Hand-over after the visit to the heritage museums' buying group

They want a compass fob for waistcoat chains, to sell in their shops in Britain and northern Europe. It is a small keystone-shaped locket in the late Victorian manner: rose-gold in look, engraved with leaves on the front, with a working compass in that front and a portrait inside. They will take 300 a year. To sell at their price, it must leave the works for about €120.

What they asked for:

- **Size:** at most 31 mm high, 24 mm wide and 7 mm thick, not counting the loose ring that the chain clips to.
- **Mass:** at most 9 g, so that it doesn't drag a light chain.
- **Compass:** read with the locket shut, to one of sixteen winds. The needle must turn freely all the way round with the fob 5° out of level. Lint must stay out.
- **Portrait:** at least 16 mm high, and 10 mm wide at the middle, must show behind something clear. The owner changes it at home with a pin.
- **Opening:** by thumbnail, at 2 to 10 N, so that it neither falls open in a pocket nor breaks nails. It should open at least 120°.
- **Rough use:** 2 N on the middle of the free edge when fully open; a thumb pressing on the compass window with 20 N.
- **Chain:** their swivel clip needs a ring with an opening of at least 4.5 mm and wire no thicker than 1.8 mm. A snagged chain pulls with 30 N.
- **Surroundings:** pockets, damp hands, the odd shower. It won't be dipped in water. The colour must survive daily handling.

They showed me competing fobs whose needles pointed at the fob's own ironwork. They don't want that.

**Design reasoning**

## What the use asks of a 24 mm case

Four loads matter: 30 N on the chain, 20 N on the window, 2 N on the open lid, and the thumbnail at the catch. The lid load grows most. The free edge is 18 mm from the hinge axis, while the open stop can act only about 2.3 mm from it. The hinge pin therefore sees 2 × 18 / 2.3 + 2 ≈ 18 N.

A compass also rules out steel nearby. Only the needle and its pivot may be steel; hinge pin and springs are bronze.

## Where compass and portrait go

| Choice | Taken | Weighed against it | Why that loses |
|---|---|---|---|
| Layout | Compass in the swinging front, portrait in the back | Compass in a fixed body, portrait behind a rear door | One more 0.5 mm plate: 430 mm² × 0.5 × 8.5 mg ≈ 1.8 g |
| Case metal | Gilt brass | Solid 9 carat gold | Two shells, together about 0.9 cm³, weigh 10 g and hold 3.8 g of fine gold: over €200 at €60/g |
| Shells | Milled in one piece with their walls | Pressed sheet with soldered frames | Lighter, but dies at an assumed €10 000 add €33 each in the first year |
| Catch | Leaf lying across two posts | Short tongue fixed to the front | See the catch below |

The €120 aim decides both the metal and the milling.

The depth adds up from the back: floor 0.5, card 0.2, cover 0.25, retainer 0.4, gap 0.85, compass capsule 3.85; in all 6.05 mm. The capsule stands 0.45 mm proud of the face.

## A needle that swings free and stays on its point

The needle is 8.6 mm long in a 10 mm chamber, so its longer arm clears the wall by 0.5 mm. It hangs 1.05 mm above the dial and 1.1 mm below the glass. At 5° its tip drops 4.5 × sin 5° ≈ 0.4 mm; it still clears at 13°. The north arm is shorter and narrower, because northern magnetic dip pulls it down.

A brass cap carries the needle. Its socket rests on the pivot 0.7 mm above the needle's underside, above the centre of gravity, so the needle levels itself. The cap clears the glass by 0.2 mm and the socket is 0.8 mm deep, so it can't leave the pivot when the fob hangs.

The cup is pressed into the front from inside. A thumb pushes it back that way, so only the press fit resists. It is 0.03 mm tight over 1.5 mm of length. At a loose 0.012 mm, with the bore true to size, the 0.6 mm collar gives about 6.3 MPa, and 0.15 × 6.3 × π × 11.2 × 1.5 ≈ 50 N. The 0.7 mm glass sees 3 × 3.22 × 20 / (8π × 0.7²) ≈ 16 MPa, against some 40 MPa.

## A catch in a 2.5 mm hollow

The nose must give way 0.55 mm to pass its lip. A tongue fixed to the front would be about 4 mm long; even 0.2 mm thick it would reach 3 × 110 000 × 0.55 × 0.1 / 4² ≈ 1130 MPa. Spring bronze yields near 550.

So the spring is a 0.5 mm leaf across posts 17 mm apart, with the tongue in its middle. The leaf moves an estimated 0.34 mm, its twist and tilt under the tongue giving most of the rest: 12 × 110 000 × 0.34 × 0.25 / 17² ≈ 390 MPa. A stop on the compass collar meets it at 0.5 mm.

The nose presses under a flank 30° off the vertical, which draws the halves together. Friction could lock it only above tan 60° = 1.7. A notch 0.7 mm high and deep, in line with the tongue, takes the thumbnail.

## Hinge and chain

A 1.2 mm pin runs through three 2 mm bronze tubes. With 18 N spread along them, the pin bends with 9 × 4.4 = 40 N·mm: 235 MPa, against about 350. A 1.0 mm pin would reach 405 MPa. Bevels beside the hinge meet flat at 160°.

The chain pulls on the back shell alone, through a soldered eye, so hinge and catch carry none of it. The jump ring has a 5.5 mm bore and 1.5 mm wire: 0.318 × 30 × 3.5 / 0.331 ≈ 100 MPa, easy for hard-drawn bronze, though the weld is softer. The eye reaches 0.318 × 30 × 1.5 / 0.193 ≈ 74 MPa as a free ring, and soldering leaves its brass soft, yielding near 100.

## Metals and processes for 300 a year

| Piece | Material | Process and what it asks |
|---|---|---|
| Front and back shells | Brass C260 | Milled from bar; inside corners of 0.55 and 0.8 mm radius, ornament as V-cuts |
| Inner frame | Brass C260 | Laser cut; 0.1 mm clearance in its rebate |
| Knuckles | Phosphor bronze | Cut from drawn tube; 0.05 mm solder gap |
| Hinge pin | Phosphor bronze | Wire, riveted; must stay ductile |
| Catch leaf | Phosphor bronze | Laser cut, formed, nose ground; no heat afterwards |
| Eye; jump ring | Brass C260; phosphor bronze | Wire bent round a mandrel |
| Compass cup | Brass C260 | Turned; thin rim, rolled over the glass |
| Dial | Brass C260 | Engraved, cuts filled black, silvered |
| Pivot | Tool steel O1 | Turned, hardened, shank ground, point polished |
| Needle | Spring steel | Laser cut, reamed, blued, magnetised |
| Needle cap | Brass C260 | Turned, staked |
| Photo retainer | Phosphor bronze | Laser cut from spring strip |
| Photo cover; card | Acetate; card | Laser cut |

The case gets 2.5 µm of rose gold over a 2 µm non-magnetic nickel barrier. Cup and hinge pin have no barrier, since they are rolled or riveted after plating where it shows on the shut locket. The only bought part is the bevelled glass, 10.4 × 0.7 mm.

## Heat first, gold next, compass last

1. Tack the knuckles between both shells on a mandrel, part the shells and hard solder each alone, the eye with the back.
2. Weld the jump ring shut through the eye. Polish and plate.
3. Press the pivot into the dial and cement the dial in the cup. Stake and magnetise the needle, set it on its point, lay in the glass and roll the rim.
4. Lay the catch leaf in the front, cover it with the inner frame and rivet the two studs. Press in the capsule.
5. Fit card, cover and retainer.
6. Bring the halves together and rivet the hinge pin.

## Check against the brief

- **Size:** met; 27.8 × 21.6 × 6.05 mm over eye, hinge and compass rim.
- **Mass:** missed; about 10.3 g estimated, of which the shells are some 7.5 g. That is the price of milling without dies. The model still has these heavier milled shells. Before release the shells must lose at least 1.3 g, if need be as pressed sheet with soldered frames, whose dies would add €33 each in the first year; a sample must show on the scales that this is enough.
- **Compass:** the free turn at 5° of tilt is met, with over 0.6 mm left under the needle's tip. The dial marks sixteen winds; whether the needle settles within one, and whether the rolled rim keeps lint out, is to be tested.
- **Portrait:** met; 19.4 mm high and 11.9 mm wide at the middle. Corner gaps in the retainer admit a pin.
- **Opening force:** to be tested; estimated 3 to 5 N.
- **Opening angle:** met, 160°.
- **2 N on the open lid:** met by calculation, with 235 MPa in the pin. From about 3 N the pin could stay bent.
- **20 N on the window:** met by calculation for the glass. The cup's grip isn't shown at the loosest fit, since the model gives the seat's bore no tolerance yet; the soft, engraved face round the collar is to be tested.
- **Swivel clip:** met; 5.5 mm opening and 1.5 mm wire.
- **30 N chain pull:** to be tested, because of the soft eye and the ring's weld.
- **Wear of the colour:** to be tested, with nickel release where the gold wears thin.
- **Damp hands and showers:** to be tested; the capsule isn't sealed, and needle and pivot are steel.
- **No pull from the fob's own metal:** to be tested; the only steel besides the needle is its demagnetised pivot, on the needle's axis.
- **€120:** not costed; parts, plating and labour must be added up before release; gilt brass serves it, and so does the absence of dies, unless the mass calls for them.

Other weak spots: at its stop the leaf reaches up to 390 × 0.5 / 0.34 ≈ 570 MPa, which is just above its yield. The stop must come nearer; at 0.45 mm the leaf would see about 520 MPa. Soldering leaves both shells soft, with 0.3 mm of face under the deepest cuts, 0.3 mm of wall behind the nail notch and under 0.4 mm behind the retainer's nicks. Even with the bore true to size, the cup's fit can reach 0.044 mm, which stretches its collar. The pivot's fit allows only a few micrometres of scatter, so its shank and the dial's hole, like the cup's seat, must be given tolerances.

design.py (build123d, millimetres) builds the pieces and their assembly, and ends with product, the parts list, where each made piece names the folder of its shop programs. Its other words: bodies: what moves as one, the first standing still; joins: how the copies of a body hold; joints: a tree, each at 0 in the pose drawn; holds_by: the pair that keeps a setting, or hand, or load; flexible: thin and springy; stops: copies that meet at the end of a range; order: each copy with the way it comes from, and how far; show: about six seconds of the product at work; stands: false if it is held, hung or bolted down; set: formed after fitting; slack: loose by nature, but captive; bends: pressed aside as the other moves; in_place: wound, tied or threaded where it sits; yearly: how many are made in a year; spec: the ratings, loads, sizes and flows of such a product; tolerances: datums, sizes and fits that matter, by piece.

FILE: design.py
"""Keystone locket fob with a compass in its engraved front. It lies face up; z = 0 of both shells is their seam."""
from math import acos, atan2, cos, degrees, radians, sin, tan

from build123d import *


# Case, about the centre of the compass
TOP, FOOT, FOOT_W = 12.2, 11.8, 15.7
TAPER, ARCH_R, CORNER_R, EDGE_R = 8, 17.5, 1.2, 0.4
FRONT_H, BACK_H, SKIN = 3, 2.6, 0.5
BACK_WALLS, FRONT_WALLS = (1, 2.2, 2.2), (0.8, 2, 1)  # top and foot, hinge side, catch side
POCKET_R, HOLLOW_R, COLLAR_D = 0.8, 0.55, 12.4
CEILING = FRONT_H - SKIN
ARCH_Y = TOP - ARCH_R
SIDE = FOOT_W / 2 * cos(radians(TAPER)) + FOOT * sin(radians(TAPER))
LEFT, RIGHT = Rot(Z=TAPER) * Pos(-SIDE, 0), Rot(Z=-TAPER) * Pos(SIDE, 0)

# Inner frame, which closes the front; it lies in a rebate, under two riveted studs and the flange of the compass
INNER_T, INNER_Z, INNER_PLAY, LEDGE = 0.2, 0.1, 0.1, 0.35
STUD_D, STUD_HEAD_D, STUD_HEAD_H, STUD_HEAD_R = 1, 1.6, 0.25, 0.15
REBATE_Z, REBATE_WALLS = INNER_Z + INNER_T, (FRONT_WALLS[0] - LEDGE, *FRONT_WALLS[1:])

# Engraving
SQUARE, BLUNT = 90, 120  # point angles of the gravers; they spin, so cuts have round ends
BORDER, CROWN, BAND_R = 1, 0.3, 7  # zigzags: in from the edge, further in on the arch, round the compass
TOOTH_L, TOOTH_W, TOOTH_PITCH = 1.1, 0.7, 1
LINE_W, FRAME_R = 0.15, 0.4
RULES = [(0.4, LINE_W), (1.65, LINE_W), (2, 0.4)]  # frame lines: in from the edge, width
PLAIN_R, RULED_R = 6.35, (7.65, 8)
HATCH_W, HATCH_PITCH = 0.25, 0.35
LEAVES = [  # root, tip, bow, width
    ((-7.5, 4), (-6, 6.1), 0.25, 1.1), ((-7.6, 5.8), (-7.3, 7), 0.05, 1.3), ((-7.2, 7.5), (-5.5, 6.3), 0.25, 0.9),
    ((-5.8, 7.6), (-2.9, 8.3), 0.5, 1.1), ((-5.2, 6.9), (-3.5, 7.7), 0.1, 0.9), ((-2.9, 9), (-0.1, 8.8), 0.25, 0.9),
    ((-2.6, 8), (-0.7, 8.4), 0.1, 0.7), ((0, 9.3), (2.8, 8.1), 0.4, 0.9), ((0.2, 8.6), (1.7, 8.2), 0.05, 0.7),
    ((2.8, 9), (5.7, 6.7), 0.5, 1), ((3.1, 7.8), (4.7, 7), 0.15, 0.8), ((5.9, 7.9), (7.9, 6.7), 0.05, 1.2),
    ((6, 6.5), (7.1, 4.6), 0.1, 1), ((7.2, 6.4), (7.5, 3.6), 0.3, 0.6), ((-5.9, -6.2), (-5.6, -8.3), 0.15, 1.3),
    ((-5.8, -8.9), (-1.4, -9.1), -0.05, 1.1), ((-1.1, -9.2), (4.2, -9.2), -0.05, 0.7), ((-4.5, -7.2), (-4, -8.3), -0.05, 1.3),
    ((-3.4, -7.8), (-1.2, -8.4), -0.1, 0.8), ((-0.9, -8.5), (1.3, -8.4), -0.1, 0.9), ((1.7, -8.4), (3.6, -7.9), -0.15, 1.2),
    ((6.2, -5.7), (4, -7.4), 0.3, 0.9), ((4.2, -7.9), (5.8, -9.2), -0.3, 1.1), ((5.9, -7.3), (5.6, -8.4), -0.1, 1),
    ((7.6, 3.3), (7.6, 2.3), 0.05, 0.5), ((-7.6, 3.7), (-7.6, 3), -0.05, 0.6), ((-6.1, -5.8), (-6.4, -5.2), 0.05, 0.7)]
LEAF_EDGES = [  # heel and point of the bright cuts that part the leaves
    ((-6.9, 6.1), (-7.8, 5)), ((-5.5, 6.9), (-6.1, 7.9)), ((-4.3, 8.2), (-5.4, 7.2)), ((-2.7, 8), (-3.2, 9.3)),
    ((0, 8.3), (0.1, 9.7)), ((3.1, 8.1), (2.8, 9.3)), ((5, 6.9), (4.5, 8)), ((6, 6.8), (5.7, 8.2)), ((7.3, 5.8), (6.1, 6.8)),
    ((-4.9, -8.1), (-5.1, -6.4)), ((-1.6, -8.8), (-2.3, -7.8)), ((1.3, -9), (0.7, -8.1)), ((4, -8.6), (3.5, -7.6)),
    ((4.6, -7.8), (5.9, -8.8))]

# Hinge along the left side
MIDDLE_L, END_L, END_TAPER, END_D = 7.5, 5, 2, 1.65
KNUCKLE_D, KNUCKLE_BORE, GROOVE_D, HINGE_IN = 2, 1.25, 2.1, 0.4
PIN_D, PIN_HEAD_D, PIN_HEAD_H, PIN_HEAD_R = 1.2, 1.6, 0.4, 0.3
RELIEF_D, END_PLAY, OPENING = 2.5, 0.05, 160
HINGE_L = MIDDLE_L + 2 * (END_PLAY + END_L)
HINGE = LEFT * Pos(HINGE_IN, 0) * Rot(X=-90)
FRONT_RELIEFS = [-MIDDLE_L, MIDDLE_L]  # the bed is cut away wherever no knuckle is soldered to it
BACK_RELIEFS = [k * (HINGE_L + MIDDLE_L) / 2 for k in (-1, 0, 1)]

# Catch opposite the hinge: a leaf spring lies across two posts behind the inner frame, and its tongue snaps into the back
LEAF_T, LEAF_L, LEAF_SPAN, LEAF_IN, LEAF_PLAY = 0.5, 18.6, 17, 2.2, 0.05
BELLY_H, ANKLE_H, TOE_L = 1.95, 1, 1.3  # it tapers, and only its toes touch the inner frame
POST_D, PAD_L, PAD_Y, PAD_R = 2, 1, 6.55, 0.3
TONGUE_W, TONGUE_ANGLE, TONGUE_R, NECK_R, TONGUE_ROOM = 3, 45, 1, 0.7, 0.75
TRAVEL = 0.5  # a stop on the collar then meets the leaf, before it is overbent
LIP_IN, BITE, PRELOAD = 1.3, 0.3, 0.25  # the nose presses on the flank under the lip and draws the front shut
RAMP, DOVETAIL_D, LEAD_W, LEAD_R, NICK_PLAY = 30, 6, 0.6, 1, 0.3  # flanks and lead-ins of the nicks
NOTCH_L, NOTCH_W, NOTCH_H, NOTCH_R = 4, 0.7, 0.7, 3  # for the thumbnail
LIP_Z = -LEAD_W / tan(radians(RAMP))
TONGUE, NOTCH = RIGHT * Pos(-LEAF_IN, 0), RIGHT * Pos(NOTCH_R - NOTCH_W, 0)
POSTS = [TONGUE * Pos(-POST_D / 2, way * LEAF_SPAN / 2) for way in (-1, 1)]
STOP = TONGUE * Pos(-TRAVEL - POST_D / 2, 0)

CARD_T, COVER_T, PHOTO_PLAY = 0.2, 0.25, 0.1
RETAINER_T, RETAINER_W, SPLIT, PRISE_R = 0.4, 1.2, 1.8, 0.9
TAB_W, TAB_PRELOAD, TAB_LEAD, TAKE_UP = 2, 0.2, 45, 0.15  # the flanks wedge its two tabs down on the cover
TAB_ANGLE, TAB_X = 12, 2.8  # they lie toward the split, and clear of the eye
TABS = [Pos(0, ARCH_Y) * Rot(Z=90 + TAB_ANGLE) * Pos(ARCH_R - BACK_WALLS[0], 0), Location((-TAB_X, BACK_WALLS[0] - FOOT), -90)]
CARD_Z = SKIN - BACK_H
RETAINER_Z = CARD_Z + CARD_T + COVER_T

# Eye, its saddle, and the jump ring
EYE_R, EYE_WIRE, EYE_Y = 1.5, 0.9, 14
SADDLE_W, SADDLE_RISE, SADDLE_R = 2.8, 0.4, 0.8
EYE_H, EYE_Z, SADDLE_H, CHANNEL_W = 1.8, -0.95, 2.15, 1
RING_R, RING_WIRE, RING_LEAN = 3.5, 1.5, -18
CHANNEL_H = -2 * EYE_Z

# Compass capsule; heights are from the underside of the cup, which lies at CUP_Z from the seam
RIM_D, WINDOW_D, SEAT_D, GLASS_FLAT_D = 11.1, 10, 11.2, 8.2
GRIP, GRIP_Z, LEAD_IN = 0.03, 2.2, 0.5  # the grip alone bears a thumb on the glass; plating adds to it
FLANGE_H, FLANGE_EDGE, CUP_FLOOR, ROOM_D = 0.5, 0.2, 0.3, 10
GLASS_D, GLASS_T, GLASS_EDGE = 10.4, 0.7, 0.3
GLASS_SEAT_D, GLASS_Z, GUARD = 10.47, 3.05, 0.1  # the rim stands above the glass
DIAL_D, DIAL_T, DIAL_HOLE = 9.9, 0.5, 0.6
NORTH, WINDS, ROSE_R, POINT_W = 248, 8, 3.9, 0.45
POINT_ROOTS = 1.2, 2  # radii at which the long and the short points begin
MARK_R, MARK_L, MARK_W = 4.4, 1, 0.45  # the lily at north: its spear and its two curls
CURL_AT, CURL_R, CURL_W, CURL_SWEEP, DOT_D = (4, 0.4), 0.25, 0.2, 200, 0.3
CUP_Z, RIM_Z = INNER_Z - FLANGE_H, GLASS_Z + GLASS_T + GUARD

# Needle, cap and pivot
NEEDLE_HUB, HUB_ANGLE, NEEDLE_SWEEP, HEADING = 2.6, 30, 8, -24
ARMS = [(1, 4.1, 0.15), (-1, 4.5, 0.35)]  # way, length, tip width; north is trimmed lighter against magnetic dip
NEEDLE_T, NEEDLE_HOLE, NEEDLE_Z, NEEDLE_TILT = 0.1, 1.35, 1.85, 13
CAP_TIERS = [(2.2, 0.45, 0.25), (1.3, 0.8, 0.25), (0.6, 1, 0.15)]  # diameter, top, rounding
SKIRT_D, FLARE_D, FLARE_H = 1.3, 1.7, 0.1
APEX_Z, SOCKET_ANGLE, SOCKET_R = 0.7, 60, 0.1
PIVOT_D, POINT_ANGLE, POINT_R = 0.61, 20, 0.03  # finer than the socket, so that they touch in one point
DIAL_TOP = CUP_FLOOR + DIAL_T
PIVOT_L = NEEDLE_Z + APEX_Z - CUP_FLOOR

UP, DOWN = (Align.CENTER, Align.CENTER, Align.MIN), (Align.CENTER, Align.CENTER, Align.MAX)


def keystone(inset=0, corner=CORNER_R, arch=0, left=0, right=0):
    """The outline of the case, drawn in by inset, and by more on the arch or either side."""
    with BuildSketch() as outline:
        with Locations((0, ARCH_Y)):
            Circle(ARCH_R - inset - arch)
        for angle, reach in (-TAPER, SIDE - right), (180 + TAPER, SIDE - left), (270, FOOT):
            with Locations(Rot(Z=angle) * Pos(reach - inset + ARCH_R, 0)):
                Rectangle(2 * ARCH_R, 4 * ARCH_R, mode=Mode.SUBTRACT)
        if corner:
            fillet(outline.vertices(), corner)
    return outline.sketch


def pocket(inset=0, corner=POCKET_R, walls=BACK_WALLS):
    """The inside of the walls."""
    ends, left, right = walls
    return keystone(ends + inset, corner, left=left - ends, right=right - ends)


def hollow(inset):
    """The inside of the front, drawn in from its walls, the compass collar, the spring's stop and posts, and the pads that keep it upright."""
    with BuildSketch() as room:
        add(pocket(inset, 0, FRONT_WALLS))
        Circle(COLLAR_D / 2 + inset, mode=Mode.SUBTRACT)
        with Locations(STOP):
            Circle(POST_D / 2 + inset, mode=Mode.SUBTRACT)
        for way, post in zip((-1, 1), POSTS):
            with Locations(post * Pos(0, way * POST_D)):
                SlotCenterToCenter(2 * POST_D, POST_D + 2 * inset, rotation=90, mode=Mode.SUBTRACT)
        with Locations(RIGHT), Locations((0, -PAD_Y), (0, PAD_Y)):
            RectangleRounded(2 * (LEAF_IN - LEAF_T - LEAF_PLAY + inset), PAD_L + 2 * inset, PAD_R + inset, mode=Mode.SUBTRACT)
    return room.sketch


def hinge_bed(reliefs):
    """The groove for the knuckles, the bevels that meet flat when the locket is open, and the reliefs, which stop the solder."""
    with BuildPart() as bed:
        with BuildSketch(HINGE):
            Circle(GROOVE_D / 2)
            Polygon((0, 0), *(Vector(-FRONT_H, 0).rotate(Axis.Z, way * OPENING / 2) for way in (-1, 1)), align=None)
        extrude(amount=TOP, both=True)
        with BuildSketch(HINGE * Rot(X=90)):
            with Locations([(0, y) for y in reliefs]):
                SlotCenterToCenter(MIDDLE_L, RELIEF_D, rotation=90)
            split(bisect_by=Plane.YZ, keep=Keep.BOTTOM)
        revolve(axis=Axis(HINGE))
    return bed.part


def nicks():
    """Dovetails and lead-ins for the tongue and the two tabs: middle of the wide face, straight length, width, height and slope."""
    slope, dovetails, lead_ins = tan(radians(RAMP)), [], []
    lips = [(RIGHT * Pos(-LIP_IN, 0), TONGUE_W, LIP_Z, CARD_Z, RAMP)]
    lips += [(tab, TAB_W, RETAINER_Z + RETAINER_T + BITE / slope, RETAINER_Z - TAKE_UP, TAB_LEAD) for tab in TABS]
    for lip, width, lip_z, floor_z, lead in lips:
        length, undercut = width + 2 * NICK_PLAY, (lip_z - floor_z) * slope
        dovetails.append((lip * Pos(undercut - DOVETAIL_D / 2, 0, floor_z), length, DOVETAIL_D, -floor_z, RAMP))
        lead_ins.append((lip * Pos(LEAD_W - LEAD_R, 0), length, 2 * LEAD_R, lip_z, lead))
    return dovetails, lead_ins


def saddle():
    """The outline of the back, with the blended foot of the eye."""
    with BuildSketch() as outline:
        add(keystone())
        with Locations((0, TOP)):
            Rectangle(SADDLE_W, SADDLE_W)
        fillet(outline.vertices().group_by(Axis.Y)[-2], SADDLE_R)
        split(bisect_by=Plane.XZ.offset(-TOP - SADDLE_RISE))
    return outline.sketch


def cut_depth(width, graver):
    return width / 2 / tan(radians(graver / 2))


def bright_cut(length, width, graver):
    """A tapering cut, centred along x: round and deep at -x, running out to a point at +x."""
    r = width / 2
    flank = degrees(acos(r / (length - r)))
    with BuildPart() as cut:
        with BuildSketch(mode=Mode.PRIVATE) as drop:
            with BuildLine():
                heel = CenterArc((r - length / 2, 0), r, flank, 360 - 2 * flank)
                Polyline(heel @ 1, (length / 2, 0), heel @ 0)
            make_face()
        loft([drop.face(), Vertex(r - length / 2, 0, -cut_depth(width, graver))], ruled=True)
    return cut.part


def hatch_cut(length):
    """A shallow V of even width, centred along x."""
    run, depth = (length - HATCH_W) / 2, cut_depth(HATCH_W, BLUNT)
    with BuildPart() as cut:
        with BuildSketch(Plane.YZ):
            Polygon((0, -depth), (HATCH_W / 2, 0), (-HATCH_W / 2, 0), align=None)
        extrude(amount=run, both=True)
        with Locations(Pos(run, 0) * Rot(Z=90), Pos(-run, 0) * Rot(Z=90)):
            Cone(0, HATCH_W / 2, depth, align=DOWN)
    return cut.part


def ruled_line(path, width, graver=BLUNT):
    """A V-groove along a path."""
    with BuildPart() as groove:
        with BuildSketch(Plane(path @ 0, x_dir=(0, 0, 1), z_dir=path % 0)):
            depth = cut_depth(width, graver)
            Polygon((-depth, 0), (depth, -width), (depth, width), align=None)
        sweep(path=path)
    return groove.part


def across(path, steps):
    """Evenly spaced places from end to end of a path, with x pointing to its left."""
    spots = [(path @ (k / steps), path % (k / steps)) for k in range(steps + 1)]
    return [Location(point, 90 + degrees(atan2(way.Y, way.X))) for point, way in spots]


def zigzags():
    """Paths with their teeth, which point in and out by turns: corners and sides of the border, and the round band."""
    border = keystone(BORDER, FRAME_R, CROWN).edges().sort_by(SortBy.LENGTH)
    rows = [(corner, across(corner, 2)[1:-1]) for corner in border[:4]]
    for path in [*border[4:], Edge.make_circle(BAND_R)]:
        teeth = [p * Rot(Z=180 * k) for k, p in enumerate(across(path, 2 * round(path.length / TOOTH_PITCH)))]
        rows.append((path, teeth[1:] if path.is_closed else teeth[1:-1]))
    return rows


def foliage():
    """Places and lengths of the hatching across the leaves, and of the bright cuts that end and part them."""
    hatching, tips = [], []
    for root, tip, bow, width in LEAVES:
        spine = SagittaArc(root, tip, bow).edge()
        steps = round(spine.length / HATCH_PITCH)
        hatching += [(p, width * (1 - (k / steps - 0.5) ** 2)) for k, p in enumerate(across(spine, steps))]
        tips.append(hatching.pop())
    for edge in (Edge.make_line(*ends) for ends in LEAF_EDGES):
        tips.append((across(edge, 2)[1] * Rot(Z=-90), edge.length))
    return hatching, tips


def ruling():
    """Paths and widths of the ruled lines; the outer circles end in the inner frame line."""
    lines = [(keystone(inset, FRAME_R, CROWN).wire(), width) for inset, width in RULES]
    lines.append((Edge.make_circle(PLAIN_R), LINE_W))
    for r in RULED_R:
        reach = 90 - degrees(acos((SIDE - RULES[-1][0]) / r))
        for middle, half in (90, reach + TAPER), (270, reach - TAPER):
            lines.append((CenterArc((0, 0), r, middle - half, 2 * half).edge(), LINE_W))
    return lines


def wind():
    """Places, lengths and widths of the cuts in one eighth of the rose: a broad and a fine one to each of two points."""
    cuts = []
    for tip, root in zip(PolarLocations(ROSE_R, 2 * WINDS), POINT_ROOTS):
        length = ROSE_R - root
        spread = degrees(POINT_W / length)
        for turn, width in (-spread / 2, POINT_W), (spread, LINE_W):
            cuts.append((tip * Rot(Z=turn) * Pos(-length / 2, 0), length, width))
    return cuts


def curls():
    """Paths of the lily's curls, from the spear outward."""
    x, y = CURL_AT
    return [CenterArc((x, way * y), CURL_R, way * (90 + CURL_SWEEP), -way * CURL_SWEEP).edge() for way in (-1, 1)]


def rounded_cone(angle, radius, length):
    """A cone below the origin, where its rounded point lies."""
    apex = radius / sin(radians(angle / 2)) - radius
    foot = (apex + length) * tan(radians(angle / 2))
    with BuildPart() as cone:
        with BuildSketch(Plane.XZ) as section:
            Polygon((-foot, -length), (foot, -length), (0, apex), align=None)
            fillet(section.vertices().sort_by(Axis.Y)[-1], radius)
            split(bisect_by=Plane.YZ)
        revolve()
    return cone.part


def tongue_line():
    """The middle of the tongue's thickness in x and z: its root, its knee and the centre of its nose."""
    half = LEAF_T / 2
    nose_x = LEAF_IN - LIP_IN + BITE + PRELOAD - half
    nose_z = LIP_Z - (BITE - half) / tan(radians(RAMP)) - half / sin(radians(RAMP))
    return [(half, CEILING / 2), (half, nose_z + (nose_x - half) / tan(radians(TONGUE_ANGLE))), (nose_x, nose_z)]


def leaf(tongue_z):
    """The flat of the spring in y and z, with a toe at each end, and its tongue as far as tongue_z."""
    end, neck, top = LEAF_L / 2, TONGUE_W / 2, CEILING - 2 * LEAF_PLAY
    corners = [(neck, top - BELLY_H), (end - TOE_L - ANKLE_H, top - ANKLE_H)]
    with BuildSketch() as flat:
        Polygon((0, top), (0, tongue_z), (neck, tongue_z), *corners, (end - TOE_L, REBATE_Z), (end, REBATE_Z), (end, top), align=None)
        fillet([flat.vertices().sort_by_distance(corner)[0] for corner in corners], NECK_R)
        mirror(about=Plane.YZ)
    return flat.sketch


def make_front_shell(head_d=STUD_HEAD_D, head_h=STUD_HEAD_H):
    tooth, (hatching, tips) = bright_cut(TOOTH_L, TOOTH_W, BLUNT), foliage()
    with BuildPart() as shell:
        extrude(keystone(), FRONT_H)
        fillet(shell.edges().group_by(Axis.Z)[-1], EDGE_R)
        with BuildSketch():
            offset(hollow(HOLLOW_R), HOLLOW_R)
        extrude(amount=CEILING, mode=Mode.SUBTRACT)
        extrude(pocket(walls=REBATE_WALLS), REBATE_Z, mode=Mode.SUBTRACT)
        with Locations(POSTS), Locations((0, 0, INNER_Z)):
            Cylinder(STUD_D / 2, INNER_T, align=UP)
            Cylinder(head_d / 2, head_h, align=DOWN)  # riveted heads
        fillet(shell.edges().group_by(Axis.Z)[0], STUD_HEAD_R)
        with BuildSketch(NOTCH):
            SlotCenterToCenter(NOTCH_L, 2 * NOTCH_R, rotation=90)
        extrude(amount=NOTCH_H, mode=Mode.SUBTRACT)
        add(hinge_bed(FRONT_RELIEFS), mode=Mode.SUBTRACT)
        with Locations((0, 0, FRONT_H)):
            Hole(SEAT_D / 2)
            add([ruled_line(*line) for line in ruling()], mode=Mode.SUBTRACT)
            add([p * tooth for _, row in zigzags() for p in row], mode=Mode.SUBTRACT)
            add([p * hatch_cut(length) for p, length in hatching], mode=Mode.SUBTRACT)
            add([p * bright_cut(length, HATCH_W, SQUARE) for p, length in tips], mode=Mode.SUBTRACT)
    return shell.part


def make_inner_frame():
    with BuildPart() as frame:
        with BuildSketch():
            add(pocket(INNER_PLAY, walls=REBATE_WALLS))
            Circle(SEAT_D / 2 + 2 * INNER_PLAY, mode=Mode.SUBTRACT)
            with Locations(POSTS):
                Circle(STUD_D / 2 + INNER_PLAY, mode=Mode.SUBTRACT)
            with Locations(RIGHT):  # the tongue passes here
                RectangleRounded(2 * (LEAF_IN + TONGUE_ROOM), TONGUE_W + 2 * NECK_R, NECK_R / 2, mode=Mode.SUBTRACT)
        extrude(amount=INNER_T)
    return frame.part


def make_back_shell():
    with BuildPart() as shell:  # in one piece with its frame, and plain outside
        extrude(keystone(), -BACK_H)
        fillet(shell.edges().group_by(Axis.Z)[0], EDGE_R)
        extrude(saddle(), -SADDLE_H)
        extrude(pocket(), CARD_Z, mode=Mode.SUBTRACT)
        for place, length, width, height, slope in sum(nicks(), []):
            with BuildSketch(place):
                SlotCenterToCenter(length, width, rotation=90)
            extrude(amount=height, taper=slope, mode=Mode.SUBTRACT)
        with BuildSketch(Plane.XZ.offset(-EYE_Y)):  # channel for the eye
            with Locations((EYE_R, 0)):
                SlotOverall(2 * CHANNEL_H, CHANNEL_W, rotation=90)
        revolve(axis=Axis((0, EYE_Y, 0), (0, 0, 1)), mode=Mode.SUBTRACT)
        add(hinge_bed(BACK_RELIEFS), mode=Mode.SUBTRACT)
    return shell.part


def make_middle_knuckle():
    with BuildPart() as knuckle:
        Cylinder(KNUCKLE_D / 2, MIDDLE_L)
        Hole(KNUCKLE_BORE / 2)
    return knuckle.part


def make_end_knuckle():
    with BuildPart() as knuckle:
        Cylinder(KNUCKLE_D / 2, END_L - END_TAPER, align=UP)
        with Locations((0, 0, END_L)):
            Cone(KNUCKLE_D / 2, END_D / 2, END_TAPER, align=DOWN)
        Hole(KNUCKLE_BORE / 2)
    return knuckle.part

def make_hinge_pin():
    with BuildPart() as pin:
        with Locations((0, 0, HINGE_L / 2)):
            Cylinder(PIN_HEAD_D / 2, PIN_HEAD_H, align=UP)  # riveted head
        fillet(pin.edges().sort_by(Axis.Z)[-1], PIN_HEAD_R)
        mirror(about=Plane.XY)
        Cylinder(PIN_D / 2, HINGE_L)
    return pin.part


def make_catch_tongue():
    with BuildPart() as tongue:  # drawn unstrained, PRELOAD into the flank of its nick
        with BuildSketch(Plane.XZ):
            with BuildLine(mode=Mode.PRIVATE):
                middle = FilletPolyline(tongue_line(), radius=TONGUE_R + LEAF_T / 2)
            SlotArc(middle.wire(), LEAF_T)
        extrude(amount=TONGUE_W / 2, both=True)
        bend = middle.edges().filter_by(GeomType.CIRCLE)[0]
        extrude(Plane.YZ * leaf(bend.arc_center.Y), LEAF_T, dir=(1, 0, 0))
    return tongue.part


def make_eye():
    with BuildPart() as eye:  # flattened wire, which bears the chain's pull although soldering softens it
        with BuildSketch(Plane.XZ):
            with Locations((EYE_R, 0)):
                SlotOverall(EYE_H, EYE_WIRE, rotation=90)
        revolve()
    return eye.part


def make_jump_ring():
    with BuildPart() as ring:  # hard-drawn wire, laser welded shut in the eye and dressed before it is gilded
        Torus(RING_R, RING_WIRE / 2)
    return ring.part


def make_glass():
    with BuildPart() as glass:
        Cylinder(GLASS_D / 2, GLASS_EDGE, align=UP)
        with Locations((0, 0, GLASS_EDGE)):
            Cone(GLASS_D / 2, GLASS_FLAT_D / 2, GLASS_T - GLASS_EDGE, align=UP)
    return glass.part


def make_compass_cup():
    body, bead = (SEAT_D + GRIP) / 2, (RIM_D - WINDOW_D) / 4
    bevel = (GLASS_T - GLASS_EDGE) / (GLASS_D - GLASS_FLAT_D)
    lip = [(d / 2, GLASS_Z + GLASS_EDGE + bevel * (GLASS_D - d)) for d in (GLASS_SEAT_D, WINDOW_D)]
    with BuildPart() as cup:
        with BuildSketch(Plane.XZ):
            with BuildLine():
                wall = Polyline((RIM_D / 2, RIM_Z - bead), (RIM_D / 2, GRIP_Z + LEAD_IN), (body, GRIP_Z), (body, FLANGE_H),
                                (COLLAR_D / 2, FLANGE_H), (COLLAR_D / 2, 0), (0, 0), (0, CUP_FLOOR), (ROOM_D / 2, CUP_FLOOR),
                                (ROOM_D / 2, GLASS_Z), (GLASS_SEAT_D / 2, GLASS_Z), *lip, (WINDOW_D / 2, RIM_Z - bead))
                SagittaArc(wall @ 1, wall @ 0, bead)  # the rim, rolled over the glass
            make_face()
        revolve()
        chamfer(cup.edges().filter_by(GeomType.CIRCLE).sort_by(Axis.Z)[0], FLANGE_EDGE)
    return cup.part


def make_dial():
    points, lily = [p * bright_cut(*size, SQUARE) for p, *size in wind()], curls()
    with BuildPart() as dial:  # the cuts are filled with black, against a silvered ground
        Cylinder(DIAL_D / 2, DIAL_T, align=DOWN)
        Hole(DIAL_HOLE / 2)
        with PolarLocations(0, WINDS):
            add(points, mode=Mode.SUBTRACT)
        add(Pos(MARK_R, 0) * bright_cut(MARK_L, MARK_W, SQUARE), mode=Mode.SUBTRACT)
        for curl in lily:
            add(ruled_line(curl, CURL_W, SQUARE), mode=Mode.SUBTRACT)
            with Locations(curl @ 0, curl @ 1):
                Cone(0, DOT_D / 2, cut_depth(DOT_D, SQUARE), align=DOWN, mode=Mode.SUBTRACT)
    return dial.part


def make_pivot():
    with BuildPart() as pivot:  # a pin with a ground shank; its point is turned and polished instead of ground
        Cylinder(PIVOT_D / 2, PIVOT_L, align=DOWN)
        add(rounded_cone(POINT_ANGLE, POINT_R, PIVOT_L), mode=Mode.INTERSECT)
    return pivot.part


def make_needle(hole=NEEDLE_HOLE):
    with BuildPart() as needle:
        with BuildSketch():
            with BuildLine():
                for way, length, tip in ARMS:
                    hub = CenterArc((0, 0), NEEDLE_HUB / 2, 90, -way * HUB_ANGLE)
                    RadiusArc(hub @ 1, (way * length, tip / 2), -way * NEEDLE_SWEEP)
                    Line((way * length, tip / 2), (way * length, 0))
                mirror(about=Plane.XZ)
            make_face()
            Circle(hole / 2, mode=Mode.SUBTRACT)
        extrude(amount=NEEDLE_T)
    return needle.part


def make_needle_cap(flare_d=FLARE_D, flare_h=FLARE_H, socket_r=SOCKET_R):
    with BuildPart() as cap:  # one polished punch coins the socket and spreads the skirt
        for d, top, rounding in CAP_TIERS:
            with Locations((0, 0, NEEDLE_T)):
                Cylinder(d / 2, top - NEEDLE_T, align=UP)
            fillet(cap.edges().sort_by(Axis.Z)[-1], rounding)
        Cylinder(SKIRT_D / 2, NEEDLE_T, align=UP)
        with Locations((0, 0, -flare_h)):
            Cylinder(flare_d / 2, flare_h, align=UP)  # the skirt, spread under the needle
        add(Pos(Z=APEX_Z) * rounded_cone(SOCKET_ANGLE, socket_r, APEX_Z + flare_h), mode=Mode.SUBTRACT)
    return cap.part


def make_photo_card():
    with BuildPart() as card:
        extrude(pocket(PHOTO_PLAY), CARD_T)
    return card.part


def make_photo_cover():
    with BuildPart() as cover:
        extrude(pocket(PHOTO_PLAY), COVER_T)
    return cover.part


def make_photo_retainer():
    with BuildPart() as retainer:  # drawn unstrained, each tab TAB_PRELOAD into the flank of its nick
        with BuildSketch():
            add(pocket(PHOTO_PLAY))
            with Locations(TABS), Locations((BITE + TAB_PRELOAD - LEAD_R, 0)):
                SlotCenterToCenter(TAB_W, 2 * LEAD_R, rotation=90)
            add(pocket(PHOTO_PLAY + RETAINER_W), mode=Mode.SUBTRACT)
            with Locations(pocket(corner=0).vertices().sort_by(Axis.X)[:2]):
                Circle(PRISE_R, mode=Mode.SUBTRACT)  # it is prised out at either of these corners
            with Locations(LEFT * Pos(BACK_WALLS[1] + RETAINER_W / 2, 0)):
                Rectangle(SPLIT, SPLIT, mode=Mode.SUBTRACT)  # it gives here, beside the hinge
        extrude(amount=RETAINER_T)
    return retainer.part


SEAM = Location((0, 0, RING_R + RING_WIRE / 2 - EYE_Z))
EYE, CUP = SEAM * Location((0, EYE_Y, EYE_Z)), SEAM * Location((0, 0, CUP_Z))
HINGE_AXIS = Axis(SEAM * HINGE)

if __name__ == "__main__":
    end_knuckle = Location((0, 0, MIDDLE_L / 2 + END_PLAY)) * make_end_knuckle()
    assembly = Compound(children=[
        SEAM * make_back_shell(),  # Back shell-1
        SEAM * make_front_shell(),  # Front shell-1
        SEAM * HINGE * end_knuckle,  # End knuckle-1
        SEAM * HINGE * Rot(X=180) * end_knuckle,  # End knuckle-2
        SEAM * HINGE * make_middle_knuckle(),  # Middle knuckle-1
        SEAM * HINGE * make_hinge_pin(),  # Hinge pin-1
        SEAM * TONGUE * make_catch_tongue(),  # Catch tongue-1
        SEAM * Location((0, 0, INNER_Z)) * make_inner_frame(),  # Inner frame-1
        EYE * make_eye(),  # Eye-1
        EYE * Rot(Z=RING_LEAN) * Location((RING_R, 0, 0), (90, 0, 0)) * make_jump_ring(),  # Jump ring-1
        CUP * make_compass_cup(),  # Compass cup-1
        CUP * Location((0, 0, DIAL_TOP), NORTH) * make_dial(),  # Dial-1
        CUP * Location((0, 0, NEEDLE_Z + APEX_Z)) * make_pivot(),  # Pivot-1
        CUP * Location((0, 0, NEEDLE_Z), HEADING) * make_needle(),  # Needle-1
        CUP * Location((0, 0, NEEDLE_Z)) * make_needle_cap(),  # Needle cap-1
        CUP * Location((0, 0, GLASS_Z)) * make_glass(),  # Glass-1
        SEAM * Location((0, 0, CARD_Z)) * make_photo_card(),
        SEAM * Location((0, 0, CARD_Z + CARD_T)) * make_photo_cover(),
        SEAM * Location((0, 0, RETAINER_Z)) * make_photo_retainer(),
    ])

ROSE_GOLD = "#e2b8a6 gold"
ABOVE = {"from": [0, 0, 1], "travel": 8}
BELOW = {"from": [0, 0, -1], "travel": 8}
product = {
    "name": "Keystone compass locket fob",
    "yearly": 300,
    "pieces": {
        "Back shell": {"folder": "back_shell", "material": "brass C260", "finish": ROSE_GOLD},
        "Front shell": {"folder": "front_shell", "material": "brass C260", "finish": ROSE_GOLD, "set": True},
        "Inner frame": {"folder": "inner_frame", "material": "brass C260", "finish": ROSE_GOLD},
        "End knuckle": {"folder": "end_knuckle", "material": "phosphor bronze", "finish": ROSE_GOLD},
        "Middle knuckle": {"folder": "middle_knuckle", "material": "phosphor bronze", "finish": ROSE_GOLD},
        "Hinge pin": {"folder": "hinge_pin", "material": "phosphor bronze", "finish": ROSE_GOLD, "set": True},
        "Catch tongue": {"folder": "catch_tongue", "material": "phosphor bronze", "finish": ROSE_GOLD, "flexible": True},
        "Eye": {"folder": "eye", "material": "brass C260", "finish": ROSE_GOLD},
        "Jump ring": {"folder": "jump_ring", "material": "phosphor bronze", "finish": "gold"},
        "Compass cup": {"folder": "compass_cup", "material": "brass C260", "finish": "gold", "set": True},
        "Dial": {"folder": "dial", "material": "brass C260", "finish": "silver"},
        "Pivot": {"folder": "pivot", "material": "tool steel O1", "finish": "steel"},  # demagnetised last
        # magnetised once staked, with the blue arm north; the south arm is polished bright
        "Needle": {"folder": "needle", "material": "spring steel", "finish": "#3d6bb0 blued steel"},
        "Needle cap": {"folder": "needle_cap", "material": "brass C260", "finish": "brass", "set": True},
        "Glass": {"bought": f"bevelled watch glass {GLASS_D} x {GLASS_T}", "material": "glass", "finish": "clear", "grams": 0.13},
        "Photo card": {"folder": "photo_card", "material": "card", "finish": "#e6d9bd card"},
        "Photo cover": {"folder": "photo_cover", "material": "acetate", "finish": "clear"},
        "Photo retainer": {"folder": "photo_retainer", "material": "phosphor bronze", "finish": "gold", "flexible": True},
    },
    "bodies": {
        "back": ["Back shell-1"],
        "front": ["Front shell-1", "Middle knuckle-1", "Catch tongue-1", "Inner frame-1", "Compass cup-1", "Dial-1", "Pivot-1", "Glass-1"],
        "needle": ["Needle-1", "Needle cap-1"],
        "ring": ["Jump ring-1"],
    },
    "joins": [
        ["Eye-1", "Back shell-1", "solder"],  # hard solder, as on the knuckles; it leaves both shells annealed
        ["End knuckle-1", "Back shell-1", "solder"],
        ["End knuckle-2", "Back shell-1", "solder"],
        ["Middle knuckle-1", "Front shell-1", "solder"],
        ["Front shell-1", "Inner frame-1", "stake"],
        ["Hinge pin-1", "End knuckle-1", "stake"],
        ["Hinge pin-1", "End knuckle-2", "stake"],
        ["Photo retainer-1", "Back shell-1", "snap"],
        ["Compass cup-1", "Front shell-1", "press"],
        ["Dial-1", "Compass cup-1", "glue"],
        ["Pivot-1", "Dial-1", "press"],
        ["Needle cap-1", "Needle-1", "stake"],
        ["Compass cup-1", "Glass-1", "crimp"],  # the rim is burnished over the bevel
    ],
    "joints": [
        {"name": "lid", "type": "hinge", "on": "back", "moves": "front", "at": list(HINGE_AXIS.position),
         "axis": list(-HINGE_AXIS.direction), "range": [0, OPENING], "holds_by": ["Catch tongue-1", "Back shell-1"]},
        {"name": "needle", "type": "ball", "on": "front", "moves": "needle", "at": [0, 0, CUP.position.Z + NEEDLE_Z + APEX_Z],
         "axis": [0, 0, 1], "range": [-NEEDLE_TILT, NEEDLE_TILT], "holds_by": "load"},  # the Earth's field turns and holds it
        {"name": "ring", "type": "ball", "on": "back", "moves": "ring", "at": list(EYE.position), "axis": [0, 0, 1], "slack": True},
    ],
    "stops": [{"joint": "lid", "at": at, "between": ["Front shell-1", "Back shell-1"]} for at in (0, OPENING)],
    "bends": [["Catch tongue-1", "Back shell-1"]],
    "order": [
        {"put": ["Back shell-1"]},
        # the knuckles are tacked on a mandrel between both shells; each shell is then hard soldered alone
        {"put": ["Eye-1", "End knuckle-1", "End knuckle-2"], **ABOVE},
        {"put": ["Jump ring-1"], "in_place": "opened"},  # and welded shut before the back is plated
        {"group": "needle", "steps": [{"put": ["Needle cap-1"]}, {"put": ["Needle-1"], **BELOW}]},
        {"group": "dial", "steps": [{"put": ["Dial-1"]}, {"put": ["Pivot-1"], **BELOW}]},  # driven flush by its flat end
        {"group": "compass", "steps": [
            {"put": ["Compass cup-1"]}, {"put": ["@dial"], **ABOVE}, {"put": ["@needle"], **ABOVE}, {"put": ["Glass-1"], **ABOVE}]},
        {"group": "front", "steps": [
            {"put": ["Front shell-1"]}, {"put": ["Middle knuckle-1"], **BELOW},  # then plated; no heat follows
            {"put": ["Catch tongue-1"], **BELOW}, {"put": ["Inner frame-1"], **BELOW},
            {"put": ["@compass"], **BELOW}]},  # pressed by its flat underside, with the face on a nylon ring
        {"put": ["Photo card-1"], **ABOVE},
        {"put": ["Photo cover-1"], **ABOVE},
        {"put": ["Photo retainer-1"], **ABOVE},
        {"put": ["@front"], **ABOVE},
        {"put": ["Hinge pin-1"], "from": list(HINGE_AXIS.direction), "travel": TOP + FOOT},
    ],
    "show": [
        {"move": {"needle.turn": 200, "ring.turn": 90 - RING_LEAN}, "seconds": 1},
        {"move": {"needle.turn": -50}, "seconds": 0.9},
        {"move": {"needle.turn": 15}, "seconds": 0.6},
        {"move": {"needle.turn": 0}, "seconds": 0.5},
        {"move": {"lid": OPENING}, "seconds": 1.5},
        {"move": {"ring.turn": 0}, "seconds": 0.7},
        {"move": {"lid": 0}, "seconds": 1.2},
    ],
    "stands": False,
    "tolerances": {"Compass cup": {"features": [{"at": [(SEAT_D + GRIP) / 2, 0, GRIP_Z / 2], "size": "h7"}]}},
    "spec": {"size": [21, 27.5, None], "grams": 9,
             "loads": [{"on": "Eye-1", "newtons": 30, "way": [0, 1, 0], "at": list((EYE * Pos(0, EYE_R)).position)}]},
}
